We supply artificial hands to prosthetic workshops, which fit them to sockets that they make for each wearer.
We need a myoelectric right hand for adults, with a stand on which a workshop can show it.

1. Number: 200 a year.
2. Size: no more than 205 mm from the socket's end face to the middle fingertip, and 95 mm across the knuckles.
3. Mass: 540 g for the hand, 720 g with its stand.
4. Movement: each finger closes under power on its own and curls round an object. The thumb bends, and swings from beside the palm to facing the fingers, both under power.
5. Speed: the fingers go from open to a fist in 0.8 s at 7.4 V.
6. Force: 4.4 N at a fingertip and 10.8 N at the thumb's tip. Smooth objects must not slip.
7. Power off: the grip stays shut, and one bent finger carries 6 kg hung at its middle joint.
8. Knocks: hands hit door frames. A knock must not break a drive. The wearer must be able to free a gripped object by hand without power.
9. Wrist: turned with the other hand by at least 150° each way, and stays where it is left.
10. Socket: a 47 mm bore, 52 mm outside, open below, with four radial M3 screws at 90°, 8.3 mm under its end face. The hand must seat one way only; the socket's rim can be cut to suit.
11. Supply: a two-cell pack in the socket, 7.4 V nominal and 6 A at most, with its own switch. Commands come by CAN. No wires outside.
12. Stand: at most 180 mm across, holds the hand as a socket does, and can be screwed to a table.
13. Service: a workshop changes a finger with hand tools.
14. Maker: a small precision machine shop that assembles by hand. This volume won't pay for injection moulds.

The designer's answer:

**What a hanging bag asks of a finger**

The hardest case has no motor running. 6 kg at the middle joint, 41 mm from the knuckle, turns the finger with 59 N x 41 mm = 2.4 Nm. I double that for a jolt. Whatever closes the finger must hold this by itself. The grip of 4.4 N is far milder, but it has to come quickly.

**Where six motors fit**

Four separate fingers and two thumb movements make six motors. A finger gearmotor of 13 mm diameter is 39 mm long, and the short fingers have only 34 mm between knuckle and middle joint. So these four stand lengthwise in the palm, one behind each knuckle. Their housings are 18 mm wide at a pitch of about 20 mm, which gives a palm 85.4 mm wide.

A second motor for each middle joint would add 4 x 26 g, and there is no room for it. Instead, a hardened steel link crosses each finger from behind the knuckle axis to a pin on the palm side of the middle joint, so one drive curls both.

**A screw pulls the finger shut**

A worm wheel in the knuckle is the obvious self-holding drive. In a finger 14.4 mm deep its pitch radius would be about 6 mm, so 2.4 Nm would put 400 N on one or two small teeth. A lead screw spreads its load over seven turns of a 5.7 mm nut, so I take the screw: No. 6-32, with a lead angle of 4.8°.

The nut pushes a bronze slider, and a drag link turns the finger by a crank. The crank's arm is 5.65 mm open and 4.34 mm shut.

- **Holding:** 2.42 Nm / 4.34 mm is 560 N in the screw, or 1,110 N in a jolt. A thrust bearing rated at 1,590 N static takes it, so the gearhead doesn't. The screw's 2.5 mm thread relief sees 114 MPa, and 226 MPa in a jolt. That is close to the yield of 303 stainless, so the screw is made of aged 17-4PH, which yields at 1,000 MPa but is slower to cut. The 3 mm crank pin spans 10.4 mm and bends at 280 N x 4.25 mm / 2.57 mm³ = 460 MPa at least, and twice that in a jolt, so it is hardened.
- **Force:** with the coupled joint, a straight middle finger acts on its tip with a lever of about 115 mm. 4.4 N and the opening springs then ask 0.53 Nm. The drive gives 0.45 Nm at its rated 1 A and 0.75 Nm at the 1.65 A limit, so 4.4 N takes 1.2 A.
- **Speed:** with a 14:1 gearhead, 10.47 mm of stroke / 0.794 mm x 14 is 185 motor turns, or 0.67 s at the no-load 16,500 rpm. 16:1 would take 0.77 s, which leaves almost nothing for starting, and a loaded motor is slower.

**Knocks from behind and in front**

The nut only pushes the slider one way, and a compression spring opens the finger. A finger struck from behind therefore folds, and the slider leaves the nut. A straight finger pushed backward lands on a post of its aluminium housing, so the screw is passed by.

**A thumb that slips before it breaks**

The finger motors fill the palm's length, so the motor for the thumb's swing lies across the palm in front of them, and the motor for bending lies inside the thumb. Both are 10 mm motors with 64:1 gearheads. Each drives a steel worm and a 26-tooth bronze wheel, which hold without current at a lead angle of 5°.

At rated current a joint gives 0.82 Nm, and 10.8 N at 70 mm asks 0.76 Nm.

A rigid worm drive would take every knock in its teeth. So a disc spring of 1,240 N squeezes each wheel between two faces at a mean radius of 8.25 mm. At a friction of 0.1 the wheel slips at 2 x 0.1 x 1,240 x 8.25 mm = 2 Nm, or 29 N at the tip. That is above the motor's 1.38 Nm limit, and low enough for the wearer to push a shut grip open. A nut sets it.

A silicone bellows closes both joints, as a hard cover could not follow 90° of swing and 55° of bend.

**A wrist held by friction**

A toothed lock would need a button and leave steps. I use two dry bronze faces under a 600 N wave spring: 2 x 600 N x 16 mm x 0.15 to 0.2 gives 2.9 to 3.8 Nm. 500 N would turn more easily, but hold only 2.4 Nm at the low end, and 6 kg on a bent index finger twists the wrist with 2.7 Nm. The same spring keeps the joint shut against 600 N x 17.5 mm = 10.5 Nm of tilt, where 6 kg at a straight finger's middle joint, on a level hand, asks 59 N x 139.5 mm = 8.2 Nm. The hand's own weight adds about 6 N x 60 mm = 0.4 Nm, so 1.9 Nm is left, but a jolt can open the joint for a moment. A pin in an arc groove stops the turn at 175° each way, which protects the wires. Five keys, one of them wider, let the spigot seat one way only.

**Metal inside, nylon and rubber outside**

An aluminium chassis milled from plate joins finger housings, thumb and wrist, so the covers carry little but themselves. Without injection moulds, the covers are sintered from PA12 with a 1.7 mm palm wall, then tumbled and painted. Proximal segments, housings and thumb frame are milled from 7075. Flanges, washers and drag links are cut by laser. Worms, lead screws and the wrist's hub and spigot are turned.

Rubber needs only simple moulds, so the fingertips are silicone moulded over their cores, and thumb tip and palm pad are nitrile. Gearmotors, bearings, pivots and the throated worm wheels are bought.

**Wires through a turning wrist**

One harness passes through the hollow wrist as a loose loop, held at both ends, to the control board under the back cover. All six motors at rated load draw 4 x 1 + 2 x 0.44 = 4.9 A. The line has a 5 A fuse, and the controller keeps the sum below it. Full force on all digits at once would take 4 x 1.2 + 2 x 0.41 = 5.6 A, so the controller presses with the fingers first, which then hold without current, and with the thumb after. Each finger motor has two wires a pole.

**Building it, and changing a finger**

Each finger is built with its drive as one module. Thumb bracket and carrier go on the chassis first, then the four modules from the back, wrist, boards, front covers, thumb, back cover, and the boot last. In the drive, the set screw is tightened only when the screw's collar sits on its thrust bearing.

To change a finger, the boot's bead is pulled off the palm, and back cover and control board come off. Two screws then free the module.

**Check against the brief**

1. 200 a year: not shown yet. It needs no injection mould, but the shop's hours for each hand are to be worked out.
2. Size: met, 182.7 mm long and 85.4 mm across the knuckles.
3. Mass: missed. I estimate 655 g for the hand and 820 g with the stand. The finger gearmotors, 4 x 26 = 104 g, are sized by grip and speed, and the hanging load adds metal round them.
4. Movement: met, with 90° at each knuckle, 90° of thumb swing and 55° of bend.
5. Speed: to be tested. 0.67 s without load leaves 0.13 s for starting and for the load, and a low pack will be slower.
6. Force: to be tested. At rated current the thumb has only 0.06 Nm left for moving the boot, though its 0.74 A limit gives 1.38 Nm. The finger needs 1.2 A, which is more than its rated 1 A, for the moment of gripping. Both rest on assumed friction, and slip on smooth objects is to be tested.
7. Power off: met by calculation for a still load. The crank pin in a jolt is the weak spot, with up to 1,140 MPa where it yields at 1,350 MPa, to be tested. So is the hold of greased screws and worms when they are shaken.
8. Knocks: missed. Fingers give way in bending but not sideways. The thumb can be pushed open without power, but a grip by the fingers alone can't. A fully bent thumb has its tip near the swing axis, so a side knock twists the carrier and doesn't slip the clutch. The slip torque is to be tested, and so are side knocks.
9. Wrist: range met at 175°; friction to be tested. 6 kg on a bent index finger, 45.7 mm from the wrist's axis, twists the wrist with 2.7 Nm, and the low end of the friction holds 2.9 Nm, so a jolt can turn it: see step 3 below.
10. Socket: met in layout, with five notches in its rim for the keys. The spigot is drawn at the bore's own 47 mm, so its clearance is still to be set.
11. Supply: met, as the controller keeps the sum under 5 A. So the six motors can't all reach their current limits at once, and the thumb presses after the fingers. CAN comes through the wrist harness. No wires outside.
12. Stand: met at 162 mm, with two table holes. It is a sintered nylon cone on a laser-cut ABS plate. It is for showing. A bag on a bent finger pulls down within the plate's edge, so the stand doesn't tip, and in a jolt the cone's neck sees 2 x 59 N x 45.7 mm / 4,350 mm³ = 1.2 MPa, which is little for nylon. A level pull of 6 kg on a straight finger, 59 N x 224 mm = 13 Nm, tips it unless it is screwed down. Whether the screwed-down plate bears that pull in bending is to be worked out.
13. Service: met for taking a finger out. Refitting one against its opening spring, with the front covers on, is to be tested.
14. Maker: met, with milled, turned, laser-cut and sintered pieces, simple rubber moulds, and joints screwed, pressed or glued by hand.

Two more points stay open. The finger joints have no seals, and the boot will wear first where the thumb's carrier presses on it from within. The life of both is to be tested before release.

**What is to be done next**

None of this is in the model below yet, and all of it holds up its release.

1. Give each finger drive a release that the other hand can work on a loaded grip without power, but a hanging bag can't. Its place has to be worked out, and it adds mass.
2. Ask the buyer: is a hand of over 655 g acceptable, and over 820 g with its stand? A lighter load than 6 kg would save some metal, but not the 115 g that the hand is over, as grip and speed still need these gearmotors.
3. Settle the wrist in a jolt. Twice 2.7 Nm needs a wave spring of about 1,130 N, which also keeps the joint shut but takes up to 7.2 Nm to turn. Ask the buyer whether the wrist may slip instead.
4. Work out what a side knock does to a finger's pivots and cheeks and to the thumb's carrier, and strengthen what gives first.

design.py (build123d, millimetres) builds the pieces and their assembly, and ends with product, the parts list, where each made piece names the folder of its shop programs. Its other words: bodies: what moves as one, the first standing still; joins: how the copies of a body hold; joints: a tree, each at 0 in the pose drawn; stops: copies that meet at the end of a range; loops: pins that close a linkage; couples: gears, screws, belts and cables; followers: pushed along until they touch; springs: their two ends; order: each copy with the way it comes from, and how far; show: about six seconds of the product at work; slings: cloth or cord fast to two bodies; bends: pressed aside as the other moves; yearly: how many are made in a year; spec: the ratings, loads, sizes and flows of such a product; drives: what moves each axis; tools: tool points with their payload; harnesses: wires and cables with their ends, holds and runs, cut to length. Part 1 of 4:

FILE: design.py
"""Myoelectric right hand with six motors and ten digit joints, on its display stand."""

import functools
import math
from bisect import bisect
from collections import namedtuple
from itertools import accumulate

from build123d import *


# kind: drill, flat (flat-bottomed), ream, tap, bore, sink (countersunk) or lead (a lead-in only); at: the mouth; along: into the metal
Drilling = namedtuple("Drilling", "kind d at along depth through", defaults=[False])
PITCH = {1.6: 0.35, 2: 0.4, 3: 0.5, 3.5: 0.794, 6: 0.5, 8: 0.5, 14: 0.5}
SINK_D = {1.8: 3.2, 2.2: 4.6, 3.2: 6.9}  # ISO 14581 M1.6 and ISO 10642 heads, by their clearance hole
M2_SUNK, M3_SUNK = 0.06, 0.09  # how far those heads lie under the face
X, Y, Z = Vector(1, 0, 0), Vector(0, 1, 0), Vector(0, 0, 1)
LEAD_IN, BEVEL, CORNER_R, SMALL_CORNER_R, DEEP_CORNER_R, WIDE_CORNER_R = 0.3, 0.5, 1.6, 1.1, 2.1, 3.2
M2_CLEAR, M2_WIDE, M2_HEAD_CLEAR, M3_CLEAR = 2.2, 2.4, 4.5, 3.2  # ISO 273 and DIN 974; the wide hole is for sintered pieces
GLUE_GAP = 0.02  # for retaining compound

# ---- Hand: z from the top of the wrist ring, the palm faces -y
WRIST_HEIGHT = 86
LONG, SHORT = 41, 34  # knuckle to middle joint
TIP_LONG, TIP_RING, TIP_LITTLE = 43, 35, 31  # middle joint to fingertip
INNER_X, INNER_Z, OUTER_X, OUTER_Z, SPLAY = 10, 97, 30.5, 90, 2
Finger = namedtuple("Finger", "name x z splay length tip")
FINGERS = [Finger("index", OUTER_X, OUTER_Z, SPLAY, SHORT, TIP_LONG), Finger("middle", INNER_X, INNER_Z, 0, LONG, TIP_LONG),
           Finger("ring", -INNER_X, INNER_Z, 0, LONG, TIP_RING), Finger("little", -OUTER_X, OUTER_Z, -SPLAY, SHORT, TIP_LITTLE)]
MCP_RANGE, OPPOSITION_RANGE, FLEXION_RANGE, WRIST_RANGE = 90, 90, 55, 175  # in a fist, the index finger's soft tip comes to rest on the thumb's boot

# ---- Finger linkage: (y, z) from the knuckle axis
CRANK_PIN, SLIDER_PIN = (-5.7, 4.8), (-5.6, -5.4)
ANCHOR_PIN = (3, 5)
CURL_PIN = (-4.4, 3.8)  # from the middle joint
PIN_D, PIN_PLAY, KNURL_OVER, KNURL_L = 2.5, 0.03, 0.06, 1.6  # hinge pins, driven flush so that the knurl bites in the first seat
CRANK_PIN_D, CRANK_PIN_L, LINK_PIN_L = 3, 14, 10
HARD_EYE_D = 2.52  # the coupling link's eyes are reamed over size for what hardening moves them
PIVOT_D, PIVOT_SEAT_D, PIVOT_L, PIVOT_THREAD = 3, 2.98, 15, 5  # a headed barrel, pressed into the tongue
PIVOT_HEAD_D, PIVOT_HEAD_H, PIVOT_RIM_H, PIVOT_DOME_D, PIVOT_SCREW_L = 5.6, 1.2, 0.4, 4.4, 4
BUSH_D, BUSH_L, BUSH_OVERSIZE, BUSH_BORE, BUSH_FLANGE_T = 4.5, 2, 0.04, 3.08, 0.25  # pressing it in closes the bore to 3.04
FINGER_HALF, CHEEK_EDGE_R, CRANK_BOSS_R = 7.2, 1, 3.2
CHEEK_IN = FINGER_HALF - BUSH_L
TONGUE_HALF = CHEEK_IN - 0.15  # whatever turns between two cheeks
PIP_R, TAPER_FRONT, TAPER_BACK = 4.5, 13, 6
WEB_Y, WEB_START = 6, 7.5
SLOT_HALF, EYE_HALF, EYE_R, CRANK_EYE_R, EYE_SHOULDER, SHANK_HALF, SHANK_W = 2.1, 1.9, 2.3, 2.6, 2.1, 1, 2.4
SLIDER_GROOVE_TOP, SLIDER_GROOVE_W, SLIDER_GROOVE_DEPTH = -6, 1.5, 0.3  # across the slider's face, under its nose
LINK_KNEE_LOW, LINK_KNEE_HIGH, LINK_KNEE_R, DRAG_BOW = (2.8, 10.5), (-4.2, -2.5), 10, 0.5
PLATE_T, PLATE_START, LUG_HALF, LUG_R = 1.5, 7.7, 3.2, 2.6
PAD_T, PAD_HALF, PAD_START, PAD_END, PAD_R, PAD_SLOT_W, PAD_SLOT_SHARE = 1, 6.1, 7.3, 9.5, 2.5, 2.6, 0.4
COVER_START, COVER_T, TIP_HALF, TIP_BEND, TIP_PHALANX, TIP_DOME = 6.8, 1.2, 7, 20, 20, 7
COVER_BEVEL = (0.9, 1.4)  # across and along the finger: the cover's lower corners, over the proximal's cheeks
KEY_HOLE_D, KEY_HOLE_LOW = 2.5, 10  # the silicone runs through the core and rivets itself to it
DISTAL_LUG_R, DISTAL_BACK, DISTAL_SLOT_TOP, CURL_BOSS_R, SPRING_SEAT = 4.8, 5.6, 6.5, 2.8, (4.2, 2.6)
SINTERED_PLAY = 0.3
CURL_SEAT_D = 2.44  # the nylon grips the curl pin's shank in both lugs
SPRING_R, SPRING_GAP, SPRING_LEAN = 2.2, 0.03, 18  # the return spring's legs stay on their seats wherever its coil lies on the barrel
PIP_WIRE, PIP_TURNS, PIP_PRELOAD, MCP_WIRE, MCP_TURNS, MCP_PRELOAD = 0.4, 8, 65, 0.5, 11, 80

# ---- Finger drive
SCREW_Y, SCREW_D, SCREW_THREAD_L, SCREW_RELIEF_D, SCREW_RELIEF_L, SCREW_CLEAR = 1.5, 3.5, 17.5, 2.5, 1.5, 4
COLLAR_D, COLLAR_L, COLLAR_STEP_D, COLLAR_STEP, END_PLAY = 9, 3.8, 7.4, 0.2, 0.1
BEARING_BORE, BEARING_D, BEARING_W, BEARING_INNER_D, THRUST_W, SHOULDER_BORE = 6, 12, 3, 7.7, 4.5, 4.5  # an MR126, and the thrust bearing F6-12M
SHIM_BORE, SHIM_T = 10, 0.2  # keeps the MR126's inner ring off the motor flange
BEARING_JOURNAL = BEARING_BORE - GLUE_GAP
RACE_T, RACE_PLAY = 1.2, 0.2
HOUSING_HALF, HOUSING_FRONT, HOUSING_BACK, HOUSING_TOP, HOUSING_END = 9, -9, 7.2, -9.4, -36.5
EAR_R, ANCHOR_R, BACKSTOP_T = 2.7, 2.6, 1.6
BARREL_R, BARREL_BACK_HALF, BARREL_TOP = 6.9, 4.6, -24  # the wall round the bearings
CHANNEL_HALF, CHANNEL_FLOOR, CHANNEL_END, LEDGE_Y, SLIDE_PLAY = 3.4, 5.1, -23.9, 3.2, 0.05
NUT_TOP, NUT_END, HOMING_TRAVEL = -3, -8.7, 0.2  # the nut meets the ledge just past the open pose: the stop on which the encoder is zeroed
SLIDER_HALF, SLIDER_NOSE_R, FOOT_END, SKIRT_T, SKIRT_END, GUARD_HALF, GUARD_T, GUARD_TOP = 5, 2.2, -12.3, 2.8, -20, 1.7, 0.9, 0.5
OPENER_D, OPENER_WIRE, OPENER_COILS, OPENER_FREE, OPENER_Y, OPENER_SEAT, OPENER_PLAY = 5.4, 0.5, 19.5, 37, -8, -45, 0.2  # the spring under the slider
TANG_HALF, TANG_L = 1, 2  # stands in that spring
COVER_SCREW, MODULE_SCREW = (7, -15.5), (7, -23.3)  # x, z
FLANK_HALF, SCREW_RIB_HALF, FLANK_RIM, GREASE_POCKET_D = 6.3, 2, 1.4, 4.5
DEEP_THREAD, SHORT_THREAD = 5.7, 4.7
FLANGE_T, FLANGE_EAR_R, FLANGE_SCREW = 2, 2, (7, -5.2)
FACE_SCREW_D, FACE_SCREW_CLEAR, FACE_SCREW_L, FACE_SCREW_R, FACE_THREAD, FACE_SCREW_SUNK = 1.6, 1.8, 4, 4.75, 3, 0.1  # two threads in the finger gearhead's face clock its lead
Gearmotor = namedtuple("Gearmotor", "d motor_l gearhead_l nose_d ratio rated_amps limit_amps")
ENCODER_L, CENTRING_D, NOSE_D, NOSE_L, SHAFT_D, SHAFT_L, SHAFT_FLAT, SHAFT_FLAT_L, SHAFT_BORE_SPARE = 3, 5, 6, 1.7, 2, 10, 0.7, 4, 1.5
FINGER_MOTOR, THUMB_MOTOR = Gearmotor(13, 26, 13, CENTRING_D - PIN_PLAY, 14, 1, 1.65), Gearmotor(10, 24, 16, NOSE_D, 64, 0.44, 0.74)
SET_SCREW_D, SET_SCREW_L = 2, 2.5

# ---- Thumb drives
THUMB_ROOT, THUMB_AZIMUTH, THUMB_RISE = (21, -26.3, 30), -20, 43  # the root is the middle of the opposition wheel; at azimuth 0 the thumb lies flat beside the palm
FLEXION_AT = (21.5, 0.3, 1)  # the middle of the flexion wheel, in the carrier
MODULE, TEETH, PRESSURE_ANGLE, BACKLASH, WHEEL_W, WHEEL_BORE = 0.7, 26, 20, 0.06, 5.4, 12
WORM_PITCH_D, WORM_L, WORM_HUB_D, WORM_SPAN, WORM_MIDDLE = 8, 8.4, 6.2, 15, 14.5  # the last from the gearhead's face
WORM_BEARING_BORE, WORM_BEARING_D, WORM_BEARING_W, WORM_BEARING_INNER_D, WORM_SHOULDER_BORE = 5, 13, 4, 7.6, 11  # 695
PLUG_D, PLUG_PROUD, PLUG_PLAY, SPANNER_HOLE_D, SPANNER_R = 14, 0.2, 0.05, 1.6, 4.5
CASE_R, CASE_HALF, CASE_END, CASE_HEAD_HALF, WINDOW_FAR, WINDOW_NEAR, WINDOW_DEPTH = 7.8, 9.6, 12.7, 4.5, 8.7, 9.7, 9.3
CHEEK_R, CHEEK_SHOULDER, CHEEK_PLAY, STOP_FLANK_L, OVERRUN = 5.5, -8.4, 0.3, 6.3, 1  # the stops lie so many degrees outside the working ranges
CLUTCH_D, CLUTCH_T, CLUTCH_RELIEF_D, CLUTCH_RELIEF, CLUTCH_BOSS_D, CLUTCH_FLATS = 18, 3.8, 15, 0.3, 11.94, 10
ARM_W, ARM_H, STOP_TOP = 8, 8.1, 7  # the carrier's neck, and the height of its upper flexion stop over the axis
PRESSURE_T, PRESSURE_PLAY, CLUTCH_NUT_AF, CLUTCH_NUT_T = 0.6, 0.2, 12, 1.5
DISC_SPRING_BORE, DISC_SPRING_H = 8.2, 1.2  # DIN 2093 18 x 8.2 x 1, at its working height
SLEEVE_D, SLEEVE_TIGHT, SLEEVE_RELIEF_D, SLEEVE_RELIEF_L, SLEEVE_THREAD_L, SLEEVE_HEAD_D, SLEEVE_HEAD_H = 8, 0.03, 7.2, 1, 2.3, 10.4, 1
BOLT_D, BOLT_L, BOLT_THREAD, BOLT_HEAD_D, BOLT_SUNK = 2.96, 16, 2.6, 5, 0.6
Case = namedtuple("Case", "way half travel")  # way: the side, along y, of the carrier's clutch plate; half: of the length that the cheeks stand on
BRACKET_CASE, FRAME_CASE = Case(1, 7, OPPOSITION_RANGE), Case(-1, CHEEK_R, FLEXION_RANGE)
BRACKET_EAR_T, BRACKET_EAR_HALF, BRACKET_SCREW = 3, 15.6, (2, 12.5)
SPINE_HALF, SPINE_UNDER, SPINE_TOP, SPINE_END, SPINE_SCREW, MORTISE_L, MORTISE_WALL = 3.5, -5.9, -2.9, 52, 17.5, 4, 1.7  # the spine reaches into the thumb's solid tip

# ---- Thumb skin: along the thumb from its flexion axis; station, half width, back, pad side
THUMB_ROWS = [(14.7, 11, -21.8, 1.2), (22, 11, -21.7, 1.1), (34, 10.8, -21.3, 0.8), (46, 10.5, -20.7, 0.4), (53, 10.5, -20.3, 2.6), (58, 10.4, -17.4, 4.9),
              (64, 9.8, -11.8, 6.2), (70, 8.2, -7.2, 5.4), (74, 5.8, -4.2, 3.8), (76.3, 3.2, -2.4, 2), (77.1, 1, -1, 0.4)]
THUMB_FULLNESS, THUMB_WALL, THUMB_TIP_T = 2.3, 1.4, 1.6
THUMB_SEAM = [(0, -10), (50, -10, 24), (90, 4)]
THUMB_TIP_EDGE = [(38, 7), (57, -7.55)]
THUMB_PAD_FROM, THUMB_PAD_TO, THUMB_PAD_SEAT, THUMB_PAD_PROUD, THUMB_PAD_HALF = 21, 46, -1.5, 0.6, 6.8
THUMB_EYE_AT, THUMB_EYE, THUMB_LEAD_WAY = 23, (5.6, -4.7), (6.2, -5.2, 3.6)  # grips the lead, and lets it out under the cuff
THUMB_SCREW_AT, THUMB_PEG_X, THUMB_PEG_Y, THUMB_ROOM_END, SPINE_SCREW_SEAT = (65, -7.5), (22, 44), 8, 61.5, -0.8

# ---- Boot. A ring: centre, azimuth and rise of its normal, half width, half height, the fullness of each quarter, and how far its hidden side is swept along the normal.
# Quarters and the eight corners of a cage count from the hidden side, over the top and the front, to the underside.
Ring = namedtuple("Ring", "x y z azimuth rise a b full sweep", defaults=[0])
MOUTH = Ring(23.8, -21.9, 26.2, -66.5, 0, 23.4, 22.8, (2.05, 4, 4.6, 2.3), -7.5)  # square at the front, and wrapped round the hand's edge
HOOD = [(2, -7, -1), (5.5, -2, 1.5), (-1, 3.5, 0.5), *[(0, 0, 0)] * 4, (1, 1.5, 0)]  # how far the mouth's lip stands out over the boot
# The crests fan out underneath and crowd together on top, where the boot is pinched to a waist.
# Full opposition draws the hidden side's deep folds straight, from 30 to 58, and stretches the soft waist by a quarter
BOOT_CRESTS = [[(43.5, -10.5, 35), (36, -22.5, 47.5), (17.5, -29, 48), (13, -41.5, 50), (10, -47.5, 12), (10.5, -37, 2), (38.5, -20.5, 0), (47.5, -12.5, 7.5)],
               [(48, -11.5, 29), (36.5, -26, 47), (28, -30, 49), (21.5, -47.5, 45.5), (22, -52.5, 9.5), (21.5, -43, 1), (42.5, -22, -1), (53, -14.5, 6)],
               [(54.5, -14.5, 28), (40, -31, 45), (35.5, -28.5, 47.5), (29, -52.5, 40), (32, -55, 8.5), (33.5, -46.5, 1), (46.5, -23.5, -0.5), (59, -16.5, 9.5)],
               [(61, -14.5, 29.5), (49, -31, 44), (41.5, -36.5, 49.5), (37, -55.5, 38), (41.5, -54, 7), (44.5, -46, 3), (50.5, -25.5, 1.5), (64, -20, 11)]]
FOLD_DEPTHS = [(1.4, 0.8, 2, 1.8, 1.2, 1.4, 1.4, 2.4), (4, 2.4, 3, 2.2, 2.4, 2.8, 3, 5), (1.4, 0.2, 2.2, 2.2, 2.6, 3.2, 3.4, 5.8), (3.2, 1, 3.6, 2.2, 2.8, 3.2, 3.4, 6)]  # before each crest
CONE_SWELL = (-0.4, -0.4, -0.4, 0.8, 2, 1.4, 1.8, 1)
BOOT_WALL, CREST_W, CREST_SHARE, FLOOR_SHARE, MOUTH_RIM, RIM_H = 0.8, 2.6, 0.28, 0.6, 1.8, 0.7  # a crest takes a share of the pitch, and a floor of the gap
BEAD_L, BEAD_H, BARB_L, BARB_WALL, BOOT_STRETCH = 1.8, 0.9, 1.4, 1.2, 0.35  # a bead at each end is stretched into a groove
CUFF_GROOVE, CUFF_TO, CUFF_ROLL = 16.4, 18.6, 0.6
MOUND_FOOT_Y = -2  # the mound starts from a cage of (x, z) inside the palm
MOUND_FOOT = [(41.5, 42), (27, 49), (-21, 92), (-29, 56), (-22, 9), (-11, 2), (22, 3), (40, 12)]

# ---- Palm skin: height, half width, front, back, fullness of front and back
PALM_ROWS = [(0.2, 23.8, -23.8, 23.8, 2, 2), (3, 27, -23.7, 23.6, 2.1, 2.1), (7, 32, -23.5, 23.2, 2.35, 2.3), (14, 38, -23.1, 22.5, 3, 2.7),
             (22, 41.2, -22.8, 21.5, 4.2, 3.1), (33, 41.9, -22.5, 20.5, 5, 3.4), (48, 41.8, -20.6, 20, 4.5, 3.6), (62, 42, -19, 19, 4.5, 3.8),
             (78, 42.7, -17.8, 17, 4.5, 4), (86, 42.6, -16.6, 15, 4.5, 4.2), (91, 42.2, -13.2, 13.2, 4.5, 4.4), (95, 41.7, -8.2, 11.4, 4.5, 4.5), (99.5, 40.6, -2.2, 8.6, 4.5, 4.5)]
WALL, SEAM_GAP, SPLIT_Y = 1.7, 0.2, 1.5
CROWN = [(0, 99), (20, 96.8), (46, 95)]  # half lines, from the middle outward
SADDLES, SADDLE_R = [(0, 96), (20.5, 94)], 5  # the crown dips between the fingers
PALM_SEAM = [(0, 84), (13, 82.4), (27, 78.4), (36, 76.2), (46, 70)]
RIB_LINE = [(0, 79), (13, 77.2), (26, 73.4), (36, 71)]
RIB_COUNT, RIB_PITCH, RIB_W, RIB_H, RIB_END_R, RIB_STRIP, PAD_SUNK, HEEL_SHARE = 3, 6.7, 4.4, 0.8, 1.5, 2.6, 0.7, 0.43
HEEL_PATCH = [(-9, 49), (-10, 43), (-20, 40), (-30, 37.5), (-36, 38)]
NOTCH_HALF, NOTCH_FLOOR, NOTCH_R, NOTCH_BACK = 8.9, -9.2, 4.5, 7.8
SCOOP_Y, SCOOP_HALF, SCOOP_FLOOR_HALF, SCOOP_R = -9.4, 8.5, 7.3, 3  # before the housings the notches narrow to rounded scoops
PALM_SCREWS = [(-20, 77, -14.8), (20, 77, -14.8), (-32.5, 43, -14.8), (-6.5, 8.5, -19.5)]  # x, z, and y under the head
BOSS_D, TAB_T, TONGUE_X, TONGUE_H, TIP_ROOM_D, TIP_ROOM_L = 6.6, 1.4, 35.5, 22.6, 2.6, 1.5

# ---- Chassis and boards
CHASSIS_FRONT, CHASSIS_BACK, CHASSIS_FOOT = -12, -5.3, 3.5
BEAM_IN, BEAM_OUT, BEAM_BACK, BEAM_TOP, POST_IN, POST_TOP = 16.8, 21.2, 3.5, 44.5, 15, 14.5  # two beams between the motors, on posts that take the wrist's screws
CHASSIS_HALF, CHASSIS_STEP, CHASSIS_THUMB_STEP, CHASSIS_THUMB_SIDE = 38.2, 39.5, 42, (28, 14)
CHASSIS_EDGE = [(CHASSIS_HALF, 79, 2), (19.2, 79, NOTCH_R), (19.2, 86, 2)]
CRADLE_TOP, CRADLE_END, CRADLE_PLAY, POST_SCREWS = 72, -43, 0.05, [(17.2, -8.3), (18.5, 0.3)]
CHASSIS_WINDOWS = [(-14, 13, 11.5, 20), (-14, -4, 11.5, 35), (-13, 13, 42, 50)]  # x from, to, z from, to
CLIP_EYE, CLIP_SCREW, CLIP_T, CLIP_R, LEAD_D, WIRE_SLIT = (8.5, 15), (8.5, 8), 2.5, 2.6, 2.2, 0.7
HARNESS_EYE, HARNESS_SCREW_Z, HARNESS_D, HARNESS_SLIT = Vector(0, 13.7, 24), 38.5, 3.6, 0.9
BOARD_Y, BOARD_T, BOARD_LOW, BOARD_STEP, BOARD_TOP, BOARD_HALF, BOARD_NECK = 9.7, 1.2, 37, 46, 77.8, 34.5, 26.5
FINGER_SOCKET_X, THUMB_SOCKET_Z, BUZZER_AT, SOUND_HOLE_D = (28.5, 16.6, -16.6, -28.5), 58, (-11.5, 72), 1.2
STANDOFF_AT, STANDOFF_AF = (19.2, 47), 3.5
BUTTON_Z, BUTTON_D, BUTTON_FLANGE_D, BUTTON_SEAT, SWITCH_H = 71, 10, 13, 15.5, 2.15
BUTTON_FLANGE_T, BUTTON_H, BUTTON_STEM_D = 0.8, 3.2, 3
BACK_SCREW_SEAT = 12.5

# ---- Wrist and stand
RING_D, RING_T, RING_GAP = 52, 1.5, 0.2
SPIGOT_D, SPIGOT_L, SOCKET_SCREW_Z = 47, 15, -10  # the socket's face: 47 spigot, four radial M3
KEY_COUNT, KEY_W, KEY_T, KEY_ANGLE, STAND_TURN = 5, 5.5, 1.5, 18, -6
MASTER_KEY, MASTER_KEY_W, PILOT_D, PILOT_L, SOCKET_LEAD_IN = 2, 10, 45, 5.5, 1  # a wide key at the back lets the hand seat one way only
REGISTER_D, REGISTER_H, JOURNAL_D, JOURNAL_PITCH, JOURNAL_END, WRIST_BORE = 44, 5, 28, 1, -20, 23.5
FRICTION_D, FRICTION_FLANGE_D, FRICTION_T, SPIGOT_WEB, SPIGOT_BORE = 30, 35, 1, 10, 37
WAVE_H, RING_NUT_D, RING_NUT_T, STOP_R, STOP_GROOVE_W, STOP_GROOVE_DEPTH = 1.2, 35, 5, 20, 2.5, 2.2
STOP_PIN_D, STOP_PIN_L, LOCK_SCREW_D, LOCK_SCREW_L, LOCK_ANGLE = 2, 8, 3, 3, 135
WRIST_WALL, HOLLOW_W, LIGHTENING_D, LIGHTENING_DEPTH = 1.4, 6.8, 7, 5  # hub and spigot are hollowed for weight
WRIST_BOARD_D, WRIST_BOARD_T, WRIST_BOARD_SCREW_R = 45, 1.6, 20.5
BRIDGE_LEG_Y, BRIDGE_LEG_D, BRIDGE_H = 8, 4.6, 18
PLINTH_D, PLINTH_T, CONE_D, NECK_L, STAND_WALL, STAND_WINDOW_TOP, STAND_WINDOW_ANGLE, STAND_SCREW_R = 162, 5, 106, 12, 2.4, 35, 74, 45
PLINTH_HOLE_D, PLINTH_HOLE_R, PLINTH_HOLE_ANGLE, NECK_CREASE_R = 5, 67, 54, 1  # two holes behind the cone fix the stand to a table


# ======== Sketch and feature helpers

def side(x=0.0):
    """Sketch plane (y, z) at x."""
    return Plane.YZ.offset(x)


def front(y=0.0):
    """Sketch plane (x, z) at y."""
    return Plane.XZ.offset(-y)


def level(z=0.0):
    return Plane.XY.offset(z)


def polar(r, degrees):
    return r * math.cos(math.radians(degrees)), r * math.sin(math.radians(degrees))


def panel(plane, u0, u1, v0, v1, r=0.0):
    """A rectangle between its edges, with corners of radius r."""
    with BuildSketch(plane) as sketch:
        with Locations(((u0 + u1) / 2, (v0 + v1) / 2)):
            Rectangle(abs(u1 - u0), abs(v1 - v0))
        if r:
            fillet(sketch.vertices(), r)
    return sketch.sketch


def disc(plane, centre, d):
    with BuildSketch(plane) as sketch:
        with Locations(centre):
            Circle(d / 2)
    return sketch.sketch


def figure(plane, corners):
    """A polygon; a third number rounds that corner."""
    with BuildSketch(plane) as sketch:
        with BuildLine():
            Polyline([c[:2] for c in corners], close=True)
        make_face()
        for u, v, r in (c for c in corners if len(c) == 3):
            fillet(sketch.vertices().sort_by_distance((u, v, 0))[0], r)
    return sketch.sketch


def belt(plane, circles):
    """The outline drawn tight round circles (u, v, r), given anticlockwise; r = 0 is a corner."""
    normals = []
    for a, b in zip(circles, circles[1:] + circles[:1]):
        normals.append(math.degrees(math.atan2(b[1] - a[1], b[0] - a[0]) - math.acos((a[2] - b[2]) / math.dist(a[:2], b[:2]))))
    rim = lambda c, angle: Vector(c[:2]) + Vector(polar(c[2], angle))
    with BuildSketch(plane) as sketch:
        with BuildLine():
            for k, c in enumerate(circles):
                come, go = normals[k - 1], normals[k]
                if c[2]:
                    ThreePointArc(rim(c, come), rim(c, come + (go - come) % 360 / 2), rim(c, go))
                Line(rim(c, go), rim(circles[(k + 1) % len(circles)], go))
        make_face()
    return sketch.sketch


def arc_slot(plane, centre, r, middle, reach, width):
    """A slot along a circle, reaching so many degrees to each side of its middle."""
    with BuildSketch(plane) as sketch:
        with BuildLine(mode=Mode.PRIVATE):
            track = CenterArc(centre, r, middle - reach, 2 * reach)
        SlotArc(track, width)
    return sketch.sketch


def pad(sketch, way, mode=Mode.ADD):
    """Extrudes a sketch by a vector."""
    return extrude(sketch, amount=way.length, dir=way.normalized(), mode=mode)


def pocket(sketch, way):
    return pad(sketch, way, Mode.SUBTRACT)


def prism(sketch, way):
    return pad(sketch, way, Mode.PRIVATE)


def turned(profile, mode=Mode.ADD):
    """Revolves (diameter, z) corners about z."""
    return revolve(figure(Plane.XZ, [(c[0] / 2, *c[1:]) for c in profile]), Axis.Z, mode=mode)


def rod(d, at, way, mode=Mode.ADD):
    return add(Solid.make_cylinder(d / 2, way.length, Plane(at, z_dir=way)), mode=mode)


def pilot_depth(hole):
    """A blind thread is drilled two pitches deeper."""
    return hole.depth + (0 if hole.through else 2 * PITCH[hole.d])


def drill(holes):
    for hole in holes:
        rod(hole.d, hole.at, hole.along * hole.depth, Mode.SUBTRACT)
        if hole.kind == "tap" and not hole.through:
            rod(hole.d - PITCH[hole.d], hole.at, hole.along * pilot_depth(hole), Mode.SUBTRACT)
        if hole.kind in ("sink", "bore", "ream", "lead"):
            mouth = SINK_D[hole.d] if hole.kind == "sink" else hole.d + 2 * LEAD_IN
            add(Solid.make_cone(mouth / 2, hole.d / 2, (mouth - hole.d) / 2, Plane(hole.at, z_dir=hole.along)), mode=Mode.SUBTRACT)


# ======== Sculpted bodies

def loop(plane, points):
    return Wire([Edge.make_spline([plane.from_local_coords(p) for p in points], periodic=True, parameters=list(range(len(points) + 1)))])


def oval(plane, half, low, high, full_low, full_high, widest=None, count=20):
    """A section 2 x half wide from low to high; fullness 2 is an ellipse, 5 nearly square."""
    widest = (low + high) / 2 if widest is None else widest
    fine = []
    for k in range(721):
        c, s = polar(1, 90 + k / 2)
        full, reach = (full_high, high - widest) if s > 0 else (full_low, widest - low)
        r = (abs(c) ** full + abs(s) ** full) ** (-1 / full)
        fine.append((half * r * c, widest + reach * r * s))
    run = [0, *accumulate(math.dist(a, b) for a, b in zip(fine, fine[1:]))]
    points = []
    for s in (run[-1] * k / count for k in range(count)):
        i = bisect(run, s) - 1
        t = (s - run[i]) / (run[i + 1] - run[i])
        points.append(tuple(a + (b - a) * t for a, b in zip(fine[i], fine[i + 1])))
    return loop(plane, points)


def even(rows, count):
    """Rows at even steps, on curves that pass through the given ones and never overshoot them."""
    steps = [math.hypot(b[0] - a[0], max(abs(v - u) for u, v in zip(a[1:4], b[1:4]))) for a, b in zip(rows, rows[1:])]
    rates = [[(v - u) / h for u, v in zip(a, b)] for a, b, h in zip(rows, rows[1:], steps)]
    slopes = [rates[0], *([2 * p * q / (p + q) if p * q > 0 else 0 for p, q in zip(a, b)] for a, b in zip(rates, rates[1:])), rates[-1]]
    out = []
    for i in range(count):
        s, k = i * sum(steps) / (count - 1), 0
        while k < len(steps) - 1 and s > steps[k]:
            s, k = s - steps[k], k + 1
        t, h = s / steps[k], steps[k]
        out.append([(1 + 2 * t) * (1 - t) ** 2 * a + t * (1 - t) ** 2 * h * p + t * t * (3 - 2 * t) * b + t * t * (t - 1) * h * q
                    for a, b, p, q in zip(rows[k], rows[k + 1], slopes[k], slopes[k + 1])])
    return out


def inset(rows, wall):
    """The rows of an open-ended body a wall further in."""
    out = []
    for k, row in enumerate(rows):
        a, b = rows[max(k - 1, 0)], rows[min(k + 1, len(rows) - 1)]
        thick = [wall * math.hypot(1, (b[i] - a[i]) / (b[0] - a[0])) for i in (1, 2, 3)]
        out.append((row[0], row[1] - thick[0], row[2] + thick[1], row[3] - thick[2], *row[4:]))
    return out


def tip_knee(length):
    return max(length - TIP_PHALANX, COVER_START + 7)


def tip_lean(length, z):
    return -math.tan(math.radians(TIP_BEND)) * max(z - tip_knee(length), 0)


@functools.cache
def fingertip_body(length, wall=0.0):
    """Middle and end phalanx with the fixed bend between them."""
    knee, dome, lean = tip_knee(length), length - TIP_DOME, functools.partial(tip_lean, length)
    stations = [(COVER_START, TIP_HALF, 7.3), (knee - 3, TIP_HALF, 6.9), (knee + 2, TIP_HALF - 0.2, 6.2), (dome, TIP_HALF - 0.5, 6.1)]
    rows = [(z, half - wall, lean(z) - deep + wall, lean(z) + deep - wall) for z, half, deep in stations]
    for angle in (20, 40, 58, 72, 84):
        c, s = polar(1, angle)
        z, deep = dome + (TIP_DOME - wall) * s, (stations[-1][2] - wall) * c
        rows.append((z, (stations[-1][1] - wall) * c ** 0.8, lean(z) - deep, lean(z) + deep))
    return Solid.make_loft([oval(level(z), *sizes, 2.7, 2.7, count=16) for z, *sizes in even(rows, 22)])


@functools.cache
def thumb_body(wall=0.0):
    rows = inset(THUMB_ROWS[:-3], wall) if wall else THUMB_ROWS
    if wall > 0:
        end, _, low, high = THUMB_ROWS[-3]
        rows = [(rows[0][0] - 1, *rows[0][1:]), *rows[1:], (end - 0.5, 3.6, low + 2.2, high - 2.2)]
    return Solid.make_loft([oval(side(s), *sizes, THUMB_FULLNESS, THUMB_FULLNESS) for s, *sizes in even(rows, 34)])


@functools.cache
def palm_body(wall=0.0):
    rows = inset(PALM_ROWS[:-2], wall) if wall else PALM_ROWS
    return Solid.make_loft([oval(level(z), *sizes, widest=0, count=36) for z, *sizes in even(rows, 26)])


def ring_plane(ring):
    flat, rise = polar(1, ring.rise)
    return Plane(ring[:3], x_dir=polar(1, ring.azimuth + 90), z_dir=(*polar(flat, ring.azimuth), rise))


def cage(ring, along=0.0, less=0.0):
    """The eight corners between which a ring's curve runs, moved along its normal and drawn in."""
    plane, (i, j, k, l) = ring_plane(ring).offset(along), ((8 * 2 ** (-1 / full) - 4) / 3 for full in ring.full)
    corners = ((1, i), (i, 1), (-j, 1), (-1, j), (-1, -k), (-k, -1), (l, -1), (1, -l))
    return [plane.from_local_coords(((ring.a - less) * u, (ring.b - less) * v, ring.sweep * (u == 1))) for u, v in corners]


def ring_body(stretches, capped=True):
    """A solid whose skin runs through stretches of cages: two for a straight one, more for a curved one."""
    quarters = lambda c: [[(c[k - 1] + c[k]) / 2, c[k], c[k + 1], (c[k + 1] + c[k - 6]) / 2] for k in (0, 2, 4, 6)]
    faces = [Face.make_bezier_surface(list(rows)) for cages in stretches for rows in zip(*map(quarters, cages))]
    ends = [Face(Wire([Edge.make_bezier(*corners) for corners in quarters(c)])) for c in ((stretches[0][0], stretches[-1][-1]) if capped else ())]
    return Solid(Shell(faces + ends))


def straight(cages):
    return [[start, end] for start, end in zip(cages, cages[1:])]


def stepped(ring, corners):
    """Straight stretches through (along, inward) corners."""
    return straight([cage(ring, *corner) for corner in corners])


def flowing(cages):
    """Curved stretches from the first cage to the last, which round off each one between."""
    joints = [cages[0], *[[(p + q) / 2 for p, q in zip(*two)] for two in straight(cages[1:-1])], cages[-1]]
    return [list(stretch) for stretch in zip(joints, cages[1:], joints[1:])]


def inward(here, start, end):
    """At each corner of a cage, the way into the boot, square to the skin that runs from one cage to another."""
    return [(end[k] - start[k]).cross((p - here[k - 1]).normalized() + (here[k - 7] - p).normalized()).normalized() for k, p in enumerate(here)]


def inner_cage(before, here, after):
    """A cage of the bellows one wall further in, mitred between its neighbours."""
    return [p + (u + v) * BOOT_WALL / (1 + u.dot(v)) for p, u, v in zip(here, inward(here, before, here), inward(here, here, after))]


def sunk(start, end, share, depths):
    """The cage at a share of the way from one to another, drawn in by these depths."""
    here = [p + (q - p) * share for p, q in zip(start, end)]
    return [p + way * depth for p, way, depth in zip(here, inward(here, start, end), depths)]


def lip(along, less):
    return [p + Vector(out) for p, out in zip(cage(MOUTH, along, less), HOOD)]


def mouth_lid(along):
    """A small flat cage, which closes a body beyond the curved mouth."""
    return cage(MOUTH._replace(sweep=0), along, MOUTH.a / 2)


@functools.cache
def mound_bodies():
    """The ball of the thumb, from inside the palm out to the rounded lip of its mouth, and the room in it."""
    foot, edge, crown = [Vector(x, MOUND_FOOT_Y, z) for x, z in MOUND_FOOT], lip(-RIM_H, 0), lip(RIM_H, MOUTH_RIM / 2)
    outer = ring_body([[foot, edge], [edge, lip(RIM_H, 0), crown], *straight([crown, lip(RIM_H, 2 * MOUTH_RIM), mouth_lid(RIM_H)])])
    floor = [p + way * 1.2 * WALL - Y * BEVEL for p, way in zip(foot, inward(foot, foot, [p - Y for p in foot]))]
    throat = sunk(foot, edge, 1, [WALL] * len(foot))
    return outer, ring_body(straight([floor, throat, lip(2 * RIM_H, MOUTH_RIM - BEVEL), mouth_lid(OPEN)]))


BOOT_NECK = MOUTH._replace(a=MOUTH.a - MOUTH_RIM, b=MOUTH.b - MOUTH_RIM)
NECK_END, BEAD_IN = BEAD_L + BARB_L + SEAM_GAP, BOOT_WALL + BEAD_H


def thumb_cuff():
    """The outside of the boot's cuff, in the thumb."""
    _, half, low, high = THUMB_ROWS[0]
    over = BOOT_WALL - BOOT_STRETCH
    return Ring(0, 0, (low + high) / 2, 0, 0, half + over, (high - low) / 2 + over, (THUMB_FULLNESS,) * 4)


def boot_stretches():
    """The outer and the inner skin, from the bead on the palm's collar to the bead in the thumb's groove."""
    cuff = Ring(*(THUMB * Pos(thumb_cuff()[:3])).position, THUMB_AZIMUTH, THUMB_RISE, *thumb_cuff()[5:])
    first, last = BEAD_L + BEVEL, THUMB_ROWS[0][0]
    rings = [cage(BOOT_NECK, NECK_END), *[[Vector(p) for p in crest] for crest in BOOT_CRESTS], cage(cuff, last - BOOT_WALL)]
    outer = [cage(BOOT_NECK, first), rings[0]]
    for before, crest, after, depths in zip(rings, rings[1:], rings[2:], FOLD_DEPTHS):
        lands = [((q - p).normalized() + (r - q).normalized()).normalized() * max(CREST_W, CREST_SHARE * min((q - p).length, (r - q).length)) for p, q, r in zip(before, crest, after)]
        edges = [[p + land * way / 2 for p, land in zip(crest, lands)] for way in (-1, 1)]
        outer += [*[sunk(outer[-1], edges[0], (1 + way * FLOOR_SHARE) / 2, depths) for way in (-1, 1)], *edges]
    outer += [sunk(outer[-1], rings[-1], share, [-part * swell for swell in CONE_SWELL]) for share, part in ((0.2, 0.4), (0.65, 1))]
    outer += [rings[-1], cage(cuff, last)]
    inner = [cage(BOOT_NECK, first, BOOT_WALL), *map(inner_cage, outer, outer[1:], outer[2:]), cage(cuff, last, BOOT_WALL)]
    roll = [cage(cuff, *corner) for corner in ((CUFF_TO - BEAD_L, 0), (CUFF_TO - BEAD_L / 2, -CUFF_ROLL), (CUFF_TO, -CUFF_ROLL), (CUFF_TO, 0))]
    return ([*stepped(BOOT_NECK, [(0, 0), (first, 0)]), *flowing(outer), *stepped(cuff, [(last, 0), (CUFF_TO - BEAD_L, 0)]), roll],
            [*stepped(BOOT_NECK, [(0, BEAD_IN), (BEAD_L, BEAD_IN), (BEAD_L, BOOT_WALL), (first, BOOT_WALL)]), *flowing(inner),
             *stepped(cuff, [(last, BOOT_WALL), (CUFF_GROOVE, BOOT_WALL), (CUFF_GROOVE, BEAD_IN), (CUFF_TO, BEAD_IN)])])


def mirrored(half_line, drop=0.0):
    return [(-x, z - drop) for x, z in half_line[:0:-1]] + [(x, z - drop) for x, z in half_line]


def beyond_line(half_line, z_end, drop=0.0, y=-60):
    """All that lies between a line across the palm and the height z_end."""
    line = mirrored(half_line, drop)
    with BuildSketch(front(y)) as sketch:
        with BuildLine():
            Spline(line)
            Polyline(line[-1], (line[-1][0], z_end), (line[0][0], z_end), line[0])
        make_face()
    return sketch.sketch


# ======== Frames, in the hand

def knuckle(finger):
    return Pos(finger.x, 0, finger.z) * Rot(0, finger.splay, 0)


BRACKET = Plane(THUMB_ROOT, x_dir=-X, z_dir=-Y).location  # in both worm cases x points to the motor, and the worm lies under the wheel
CARRIER = Pos(THUMB_ROOT) * Rot(0, 0, THUMB_AZIMUTH)
THUMB = CARRIER * Pos(FLEXION_AT) * Rot(0, -THUMB_RISE, 0)


# ======== Fingers

OPEN = 5  # how far an open pocket runs past the metal


def proximal_outline(length):
    with BuildSketch(side(-FINGER_HALF)) as sketch:
        add(belt(level(), [(0, 0, FINGER_HALF), (FINGER_HALF, length - TAPER_BACK, 0), (0, length, PIP_R), (-FINGER_HALF, length - TAPER_FRONT, 0)]))
        with Locations(CRANK_PIN):
            Circle(CRANK_BOSS_R)
        fillet([v for v in sketch.vertices() if abs(math.dist((v.X, v.Y), CRANK_PIN) - CRANK_BOSS_R) < 0.001], CORNER_R)
        fillet([v for v in sketch.vertices() if abs(v.X) > PIP_R and v.Y > length / 2], 2 * FINGER_HALF)
    return sketch.sketch


def proximal_channel(length):
    return panel(front(WEB_Y), -CHEEK_IN, CHEEK_IN, -FINGER_HALF - OPEN, length + PIP_R + OPEN, WIDE_CORNER_R)


def proximal_forks(length):
    return [panel(front(WEB_Y), -CHEEK_IN, CHEEK_IN, *span, CORNER_R) for span in ((-FINGER_HALF - OPEN, WEB_START), (length - TAPER_BACK - 1, length + PIP_R + OPEN))]


def across(d, spots, half):
    """Reamed holes along x, in line through a width."""
    return [Drilling("ream", d, Vector(half, *spot), -X, 2 * half, True) for spot in spots]


def proximal_holes(length):
    far_mouths = [Drilling("lead", BUSH_D, Vector(-FINGER_HALF, 0, z), X, BUSH_L) for z in (0, length)]
    return across(BUSH_D, [(0, 0), (0, length)], FINGER_HALF) + across(CRANK_PIN_D, [CRANK_PIN], FINGER_HALF) + far_mouths


def make_proximal(length):
    with BuildPart() as part:
        pad(proximal_outline(length), X * 2 * FINGER_HALF)
        fillet(part.faces().filter_by(Axis.X).edges(), CHEEK_EDGE_R)
        pocket(proximal_channel(length), -Y * 3 * FINGER_HALF)
        for fork in proximal_forks(length):
            pocket(fork, Y * OPEN)
        drill(proximal_holes(length))
    return part.part


def pad_slot(length, y):
    top = length - PAD_END
    return panel(front(y), -PAD_SLOT_W / 2, PAD_SLOT_W / 2, top - PAD_SLOT_SHARE * (top - PAD_START), top + OPEN, PAD_SLOT_W / 2 - 0.1)


def make_pad_carrier(length):
    half = CHEEK_IN - SINTERED_PLAY / 2
    with BuildPart() as part:
        pad(panel(front(-FINGER_HALF), -half, half, PLATE_START, length - PAD_END), Y * PLATE_T)
        for x in (-LUG_HALF, SLOT_HALF):
            lug = [(*CRANK_PIN, LUG_R), (PLATE_T - FINGER_HALF, PLATE_START + 4, 0), (-FINGER_HALF, PLATE_START, 0)]
            pad(belt(side(x), lug), X * (LUG_HALF - SLOT_HALF))
        pocket(pad_slot(length, -FINGER_HALF), Y * PLATE_T)
        drill(across(CRANK_PIN_D + SINTERED_PLAY, [CRANK_PIN], LUG_HALF))
    return part.part


def make_finger_pad(length):
    top = length - PAD_END
    with BuildPart() as part:
        pad(figure(front(-FINGER_HALF), [(-PAD_HALF, PAD_START, PAD_R), (PAD_HALF, PAD_START, PAD_R), (PAD_HALF, top - 4, 4), (CHEEK_IN, top, 1), (-CHEEK_IN, top, 1), (-PAD_HALF, top - 4, 4)]), -Y * PAD_T)
        pocket(pad_slot(length, -FINGER_HALF), -Y * PAD_T)
    return part.part


DISTAL_HOLES = across(PIVOT_SEAT_D, [(0, 0)], TONGUE_HALF) + across(CURL_SEAT_D, [CURL_PIN], TONGUE_HALF)


def distal_lug():
    with BuildPart() as part:
        pad(belt(side(-TONGUE_HALF), [(0, 0, DISTAL_LUG_R), (DISTAL_BACK, COVER_START, 0), (-DISTAL_BACK, COVER_START, 0), (*CURL_PIN, CURL_BOSS_R)]), X * 2 * TONGUE_HALF)
        chamfer([e for e in part.faces().filter_by(Axis.X).edges() if e.center().Z < COVER_START - 0.01], BEVEL)
    return part.part


def distal_blank(length):
    """As sintered, with solid lugs."""
    seat_y, seat_z = SPRING_SEAT
    with BuildPart() as part:
        add(distal_lug())
        reach = DISTAL_LUG_R + OPEN
        pocket(figure(side(-SLOT_HALF), [(-reach, -reach), (reach, -reach), (reach, seat_z), (seat_y, seat_z), (seat_y, DISTAL_SLOT_TOP), (-reach, DISTAL_SLOT_TOP)]), X * 2 * SLOT_HALF)
        add(keyed_core(length))
    return part.part


def make_distal_core(length):
    with BuildPart() as part:
        add(distal_blank(length))
        drill(DISTAL_HOLES)
    return part.part


def keyed_core(length):
    with BuildPart() as part:
        add(fingertip_body(length, COVER_T))
        for z in (KEY_HOLE_LOW, length - TIP_DOME):
            rod(KEY_HOLE_D, Vector(-TIP_HALF, tip_lean(length, z), z), X * 2 * TIP_HALF, Mode.SUBTRACT)
    return part.part


def hollowed(outer, inner, open_ends):
    """The wall between two bodies whose end faces lie in the planes open_ends."""
    end = lambda body, plane: next(f for f in body.faces().filter_by(GeomType.PLANE) if abs(plane.to_local_coords(f.center()).Z) < 0.001)
    pairs = [(end(outer, plane), end(inner, plane)) for plane in open_ends]
    skins = [f for f in outer.faces() + inner.faces() if not any(f.is_same(e) for pair in pairs for e in pair)]
    return Solid(Shell(skins + [Face(a.outer_wire(), [b.outer_wire()]) for a, b in pairs]))


def bevelled_fingertip(length):
    wide, high = COVER_BEVEL
    with BuildPart() as part:
        add(fingertip_body(length))
        for way in (1, -1):
            corner = [(way * (TIP_HALF + i * wide), COVER_START + j * high) for i, j in ((-2, -1), (1, -1), (1, 2))]
            pocket(figure(front(-2 * TIP_HALF), corner), Y * 4 * TIP_HALF)
    return part.part


def make_fingertip(length):
    with BuildPart() as part:
        add(hollowed(bevelled_fingertip(length), keyed_core(length), [level(COVER_START)]))
    return part.part


def link_outline(path, eyes):
    """A shank along a path, blended into an eye (centre, radius) at each end."""
    with BuildSketch(side(-EYE_HALF)) as sketch:
        SlotArc(path, SHANK_W)
        for eye, r in eyes:
            add(disc(level(), eye, 2 * r))
        on_eye = lambda p: any(abs(math.dist((p.X, p.Y), eye) - r) < 0.001 for eye, r in eyes)
        fillet([v for e in sketch.edges() if not on_eye(e @ 0.5) for v in e.vertices() if on_eye(v)], CORNER_R)
    return sketch.sketch


def coupling_eyes(length):
    return [ANCHOR_PIN, (CURL_PIN[0], length + CURL_PIN[1])]


def coupling_outline(length):
    low, high = coupling_eyes(length)
    with BuildLine() as path:
        FilletPolyline(low, LINK_KNEE_LOW, (LINK_KNEE_HIGH[0], length + LINK_KNEE_HIGH[1]), high, radius=LINK_KNEE_R)
    return link_outline(path.wire(), [(low, EYE_R), (high, EYE_R)])


def coupling_flank(length, way):
    """The shank is thinned between the eyes, which leaves a T at each end."""
    (back, low), (fore, high) = coupling_eyes(length)
    return panel(side(way * SHANK_HALF), fore - EYE_R - OPEN, back + EYE_R + OPEN, low + EYE_SHOULDER, high - EYE_SHOULDER, WIDE_CORNER_R)


def make_coupling_link(length):
    with BuildPart() as part:
        pad(coupling_outline(length), X * 2 * EYE_HALF)
        for way in (1, -1):
            pocket(coupling_flank(length, way), X * way * EYE_HALF)
        drill(across(HARD_EYE_D, coupling_eyes(length), EYE_HALF))
    return part.part


def drag_outline():
    with BuildLine() as path:
        SagittaArc(CRANK_PIN, SLIDER_PIN, DRAG_BOW)
    return link_outline(path.wire(), [(CRANK_PIN, CRANK_EYE_R), (SLIDER_PIN, EYE_R)])


DRAG_HOLES = across(CRANK_PIN_D, [CRANK_PIN], EYE_HALF) + across(PIN_D, [SLIDER_PIN], EYE_HALF)


def make_drag_link():
    with BuildPart() as part:
        pad(drag_outline(), X * 2 * EYE_HALF)
        drill(DRAG_HOLES)
    return part.part


def leg_root(centre, r, way):
    """The angle at which a knuckle spring's leg leaves its coil to lie under a round boss."""
    return math.degrees(math.atan2(centre[1], centre[0]) + way * math.acos((SPRING_R + MCP_WIRE / 2 + r) / math.hypot(*centre)))


# A light torsion spring round each pivot takes up the play; closing winds both tighter. start, angle: where the coil begins, and how far it runs
Spring = namedtuple("Spring", "wire start angle legs preload")
ANCHOR_ROOT, LUG_ROOT = leg_root(ANCHOR_PIN, (PIN_D - PIN_PLAY) / 2, 1), leg_root(CRANK_PIN, LUG_R, -1)
MCP_SPRING = Spring(MCP_WIRE, ANCHOR_ROOT, 360 * MCP_TURNS + LUG_ROOT - ANCHOR_ROOT, [math.hypot(*ANCHOR_PIN), math.hypot(*CRANK_PIN)], MCP_PRELOAD)  # anchor pin to pad carrier

PIP_SPRING = Spring(PIP_WIRE, SPRING_LEAN, 360 * PIP_TURNS - 2 * SPRING_LEAN,  # proximal web to distal core
                    [(wall - polar(SPRING_R + PIP_WIRE / 2, SPRING_LEAN)[0]) / math.sin(math.radians(SPRING_LEAN)) for wall in (WEB_Y, SPRING_SEAT[0])], PIP_PRELOAD)


def spring_coil(spring):
    pitch = spring.wire + SPRING_GAP
    width = pitch * spring.angle / 360
    return Plane((-width / 2, 0, 0), x_dir=(0, *polar(1, spring.start)), z_dir=X) * Edge.make_helix(pitch, width, SPRING_R)


def spring_legs(spring):
    """Each leg from its end of the coil to its tip, square to the axis."""
    coil = spring_coil(spring)
    return [(coil @ end, Vector(0, (coil % end).Y, (coil % end).Z).normalized() * way * leg) for end, way, leg in zip((0, 1), (-1, 1), spring.legs)]


def make_spring(spring):
    coil = spring_coil(spring)
    with BuildPart() as part:
        sweep(disc(Plane(coil @ 0, z_dir=coil % 0), (0, 0), spring.wire), coil, is_frenet=True)
        for root, leg in spring_legs(spring):
            pad(part.faces().filter_by(GeomType.PLANE).sort_by_distance(root)[0], leg)
    return part.part


# ======== Finger drives
# The nut pushes the slider's foot to close the finger, and only lets it follow to open: a knock from behind folds the finger against its springs.

DRIVE = Pos(0, SCREW_Y, HOUSING_END - FLANGE_T)  # the gearhead's face, in the finger
RADIAL_AT = FLANGE_T + SHIM_T + END_PLAY  # stations along the lead screw, from that face
COLLAR_AT = RADIAL_AT + BEARING_W
THRUST_AT = COLLAR_AT + COLLAR_L
SHOULDER_AT = THRUST_AT + THRUST_W
SCREW_START, SCREW_END = RADIAL_AT + LEAD_IN, NUT_TOP - DRIVE.position.Z
THREAD_AT = SCREW_END - SCREW_THREAD_L
NUT_HALF, SLIDER_FRONT, SLIDER_RAIL = CHANNEL_HALF - SLIDE_PLAY, HOUSING_FRONT + SLIDE_PLAY, -EAR_R - SLIDE_PLAY
FLANGE_SCREWS = [Vector(way * FLANGE_SCREW[0], FLANGE_SCREW[1]) for way in (1, -1)]
FACE_SCREWS = [X * way * FACE_SCREW_R for way in (1, -1)]
BARREL_BACK, BACKSTOP_FRONT, OPENER_HALF = SCREW_Y + BARREL_R, HOUSING_BACK - BACKSTOP_T, OPENER_D / 2 + OPENER_PLAY


def housing_ear(x):
    """The part that stands in the proximal's fork."""
    return belt(side(x), [(-EAR_R, 0, 0), (HOUSING_BACK, 0, 0), (*ANCHOR_PIN, ANCHOR_R), (-EAR_R, EAR_R / 2, 0)])


def housing_backstop(x):
    """The post between the ears, on which the straight finger's web lands: a push that bends the finger back passes the drive by."""
    return panel(side(x), ANCHOR_PIN[0], HOUSING_BACK, 0, WEB_START)


def housing_outline():
    body = [(HOUSING_FRONT, HOUSING_END), (BARREL_BACK, HOUSING_END), (BARREL_BACK, BARREL_TOP), (HOUSING_BACK, BARREL_TOP + 2, OPEN), (HOUSING_BACK, 0), (-EAR_R, 0), (HOUSING_FRONT, HOUSING_TOP)]
    return figure(side(-HOUSING_HALF), body) + housing_ear(-HOUSING_HALF)


def housing_land(way):
    """Beside the barrel the back is flat, for the screws' heads."""
    return panel(front(HOUSING_BACK), way * BARREL_BACK_HALF, way * (HOUSING_HALF + OPEN), HOUSING_END - OPEN, COVER_SCREW[1], WIDE_CORNER_R)


def housing_step(way):
    return panel(side(way * TONGUE_HALF), HOUSING_FRONT - OPEN, HOUSING_BACK + OPEN, HOUSING_TOP, FINGER_HALF + OPEN, WIDE_CORNER_R)


def housing_flanks(way):
    """Each side is sunk between the ribs that its screws stand in."""
    fore, aft, top, end, rib = HOUSING_FRONT + FLANK_RIM, HOUSING_BACK + OPEN, HOUSING_TOP - FLANK_RIM, HOUSING_END - OPEN, SCREW_RIB_HALF
    cover_y, cover_z = HOUSING_BACK - DEEP_THREAD - rib, COVER_SCREW[1] - rib
    flange_y, flange_z = SCREW_Y + FLANGE_SCREW[1] + rib, HOUSING_END + SHORT_THREAD + 2
    upper = [(fore, MODULE_SCREW[1] + rib), (aft, MODULE_SCREW[1] + rib), (aft, cover_z), (cover_y, cover_z), (cover_y, top), (fore, top)]
    lower = [(fore, flange_z), (flange_y, flange_z), (flange_y, end), (aft, end), (aft, MODULE_SCREW[1] - rib), (fore, MODULE_SCREW[1] - rib)]
    return [figure(side(way * half), [(*corner, CORNER_R) for corner in corners]) for half, corners in ((FLANK_HALF, upper), (BARREL_R, lower))]


def housing_channels():
    """From the front inward: the ways of the slider's skirt, its spring and its wings, the room between the ears, the nut's channel, and the room before the backstop."""
    way, top = SLIDER_HALF + 2 * SLIDE_PLAY, FINGER_HALF + OPEN
    return [panel(front(y), -half, half, low, high, CORNER_R) for y, half, low, high in (
        (SLIDER_FRONT + SKIRT_T + SLIDE_PLAY, way, CHANNEL_END + SKIRT_END - FOOT_END - 1, top), (OPENER_Y + OPENER_HALF, OPENER_HALF, HOUSING_END - OPEN, SKIRT_END), (-EAR_R, way, CHANNEL_END, top),
        (LEDGE_Y, CHANNEL_HALF, CHANNEL_END, top), (CHANNEL_FLOOR, CHANNEL_HALF, CHANNEL_END, NUT_TOP + HOMING_TRAVEL), (BACKSTOP_FRONT, CHANNEL_HALF, 0, top))]


HOUSING_HOLES = [*across(PIVOT_SEAT_D, [(0, 0)], TONGUE_HALF), *across(PIN_D, [ANCHOR_PIN], TONGUE_HALF),
                 Drilling("drill", SHOULDER_BORE, Vector(0, SCREW_Y, HOUSING_END), Z, CHANNEL_END + CORNER_R - HOUSING_END, True),
                 Drilling("bore", BEARING_D, Vector(0, SCREW_Y, HOUSING_END), Z, SHOULDER_AT - FLANGE_T),
                 Drilling("drill", M2_WIDE, Vector(0, BARREL_BACK, DRIVE.position.Z + (COLLAR_AT + COLLAR_STEP + THRUST_AT) / 2), -Y, 2, True),  # for the set screw
                 *[Drilling("tap", 2, at + Vector(0, SCREW_Y, HOUSING_END), Z, SHORT_THREAD) for at in FLANGE_SCREWS],
                 *[Drilling("tap", 2, Vector(way * COVER_SCREW[0], HOUSING_BACK, COVER_SCREW[1]), -Y, DEEP_THREAD) for way in (1, -1)],
                 *[Drilling("drill", M2_CLEAR, Vector(way * MODULE_SCREW[0], HOUSING_BACK, MODULE_SCREW[1]), -Y, HOUSING_BACK - HOUSING_FRONT, True) for way in (1, -1)]]


def make_knuckle_housing():
    with BuildPart() as part:
        pad(housing_outline(), X * 2 * HOUSING_HALF)
        for way in (1, -1):
            for sketch in (housing_step(way), *housing_flanks(way)):
                pocket(sketch, X * way * OPEN)
            pocket(housing_land(way), Y * OPEN)
        chamfer([e for e in part.faces().filter_by(Axis.X).edges() if e.center().Z > EAR_R], BEVEL)
        pad(housing_backstop(-CHANNEL_HALF), X * 2 * CHANNEL_HALF)
        for channel in housing_channels():
            pocket(channel, -Y * 2 * HOUSING_HALF)
        drill(HOUSING_HOLES)
    return part.part


SLIDER_BACK = SCREW_Y + NUT_HALF
SLIDER_HOLES = [*across(PIN_D, [SLIDER_PIN], SLIDER_HALF), Drilling("drill", SCREW_CLEAR, Vector(0, SCREW_Y, FOOT_END), Z, NUT_END - FOOT_END, True),
                Drilling("drill", GREASE_POCKET_D, Vector(0, SLIDER_FRONT, (FOOT_END + SKIRT_END) / 2), Y, SKIRT_T, True)]


def slider_outline():
    edge = [(TANG_HALF, SKIRT_END - TANG_L, BEVEL), (TANG_HALF, SKIRT_END, SMALL_CORNER_R), (SLIDER_HALF, SKIRT_END, BEVEL), (SLIDER_HALF, GUARD_TOP, BEVEL)]
    return figure(front(SLIDER_FRONT), edge + [(-x, z, r) for x, z, r in edge[::-1]])


def slider_foot():
    return panel(front(SLIDER_RAIL), -NUT_HALF, NUT_HALF, FOOT_END, NUT_END, BEVEL)


def slider_pockets():
    """The backs of skirt and tang, and the drag link's slot behind the guard."""
    return [panel(front(SLIDER_FRONT + SKIRT_T), -SLIDER_HALF - OPEN, SLIDER_HALF + OPEN, SKIRT_END - OPEN, FOOT_END, WIDE_CORNER_R),
            panel(front(2 * OPENER_Y - SLIDER_FRONT), -SLIDER_HALF, SLIDER_HALF, SKIRT_END - OPEN, SKIRT_END, CORNER_R),
            panel(front(SLIDER_FRONT + GUARD_T), -SLOT_HALF, SLOT_HALF, NUT_END, GUARD_TOP + OPEN, CORNER_R)]


def slider_groove():
    return panel(front(SLIDER_FRONT + SLIDER_GROOVE_DEPTH), -SLIDER_HALF - 2, SLIDER_HALF + 2, SLIDER_GROOVE_TOP - SLIDER_GROOVE_W, SLIDER_GROOVE_TOP, 0.6)


def slider_shoulder(way):
    """A wing ends in a round nose beside the guard."""
    fore, aft, low, top = SLIDER_FRONT - OPEN, SLIDER_RAIL + 2, NUT_TOP - OPEN, NUT_TOP + OPEN
    return figure(side(way * GUARD_HALF), [(fore, low, CORNER_R), (SLIDER_FRONT, low, CORNER_R), (SLIDER_FRONT, NUT_TOP, SLIDER_NOSE_R), (aft, NUT_TOP, CORNER_R), (aft, top, CORNER_R), (fore, top, OPEN + SLIDER_NOSE_R)])
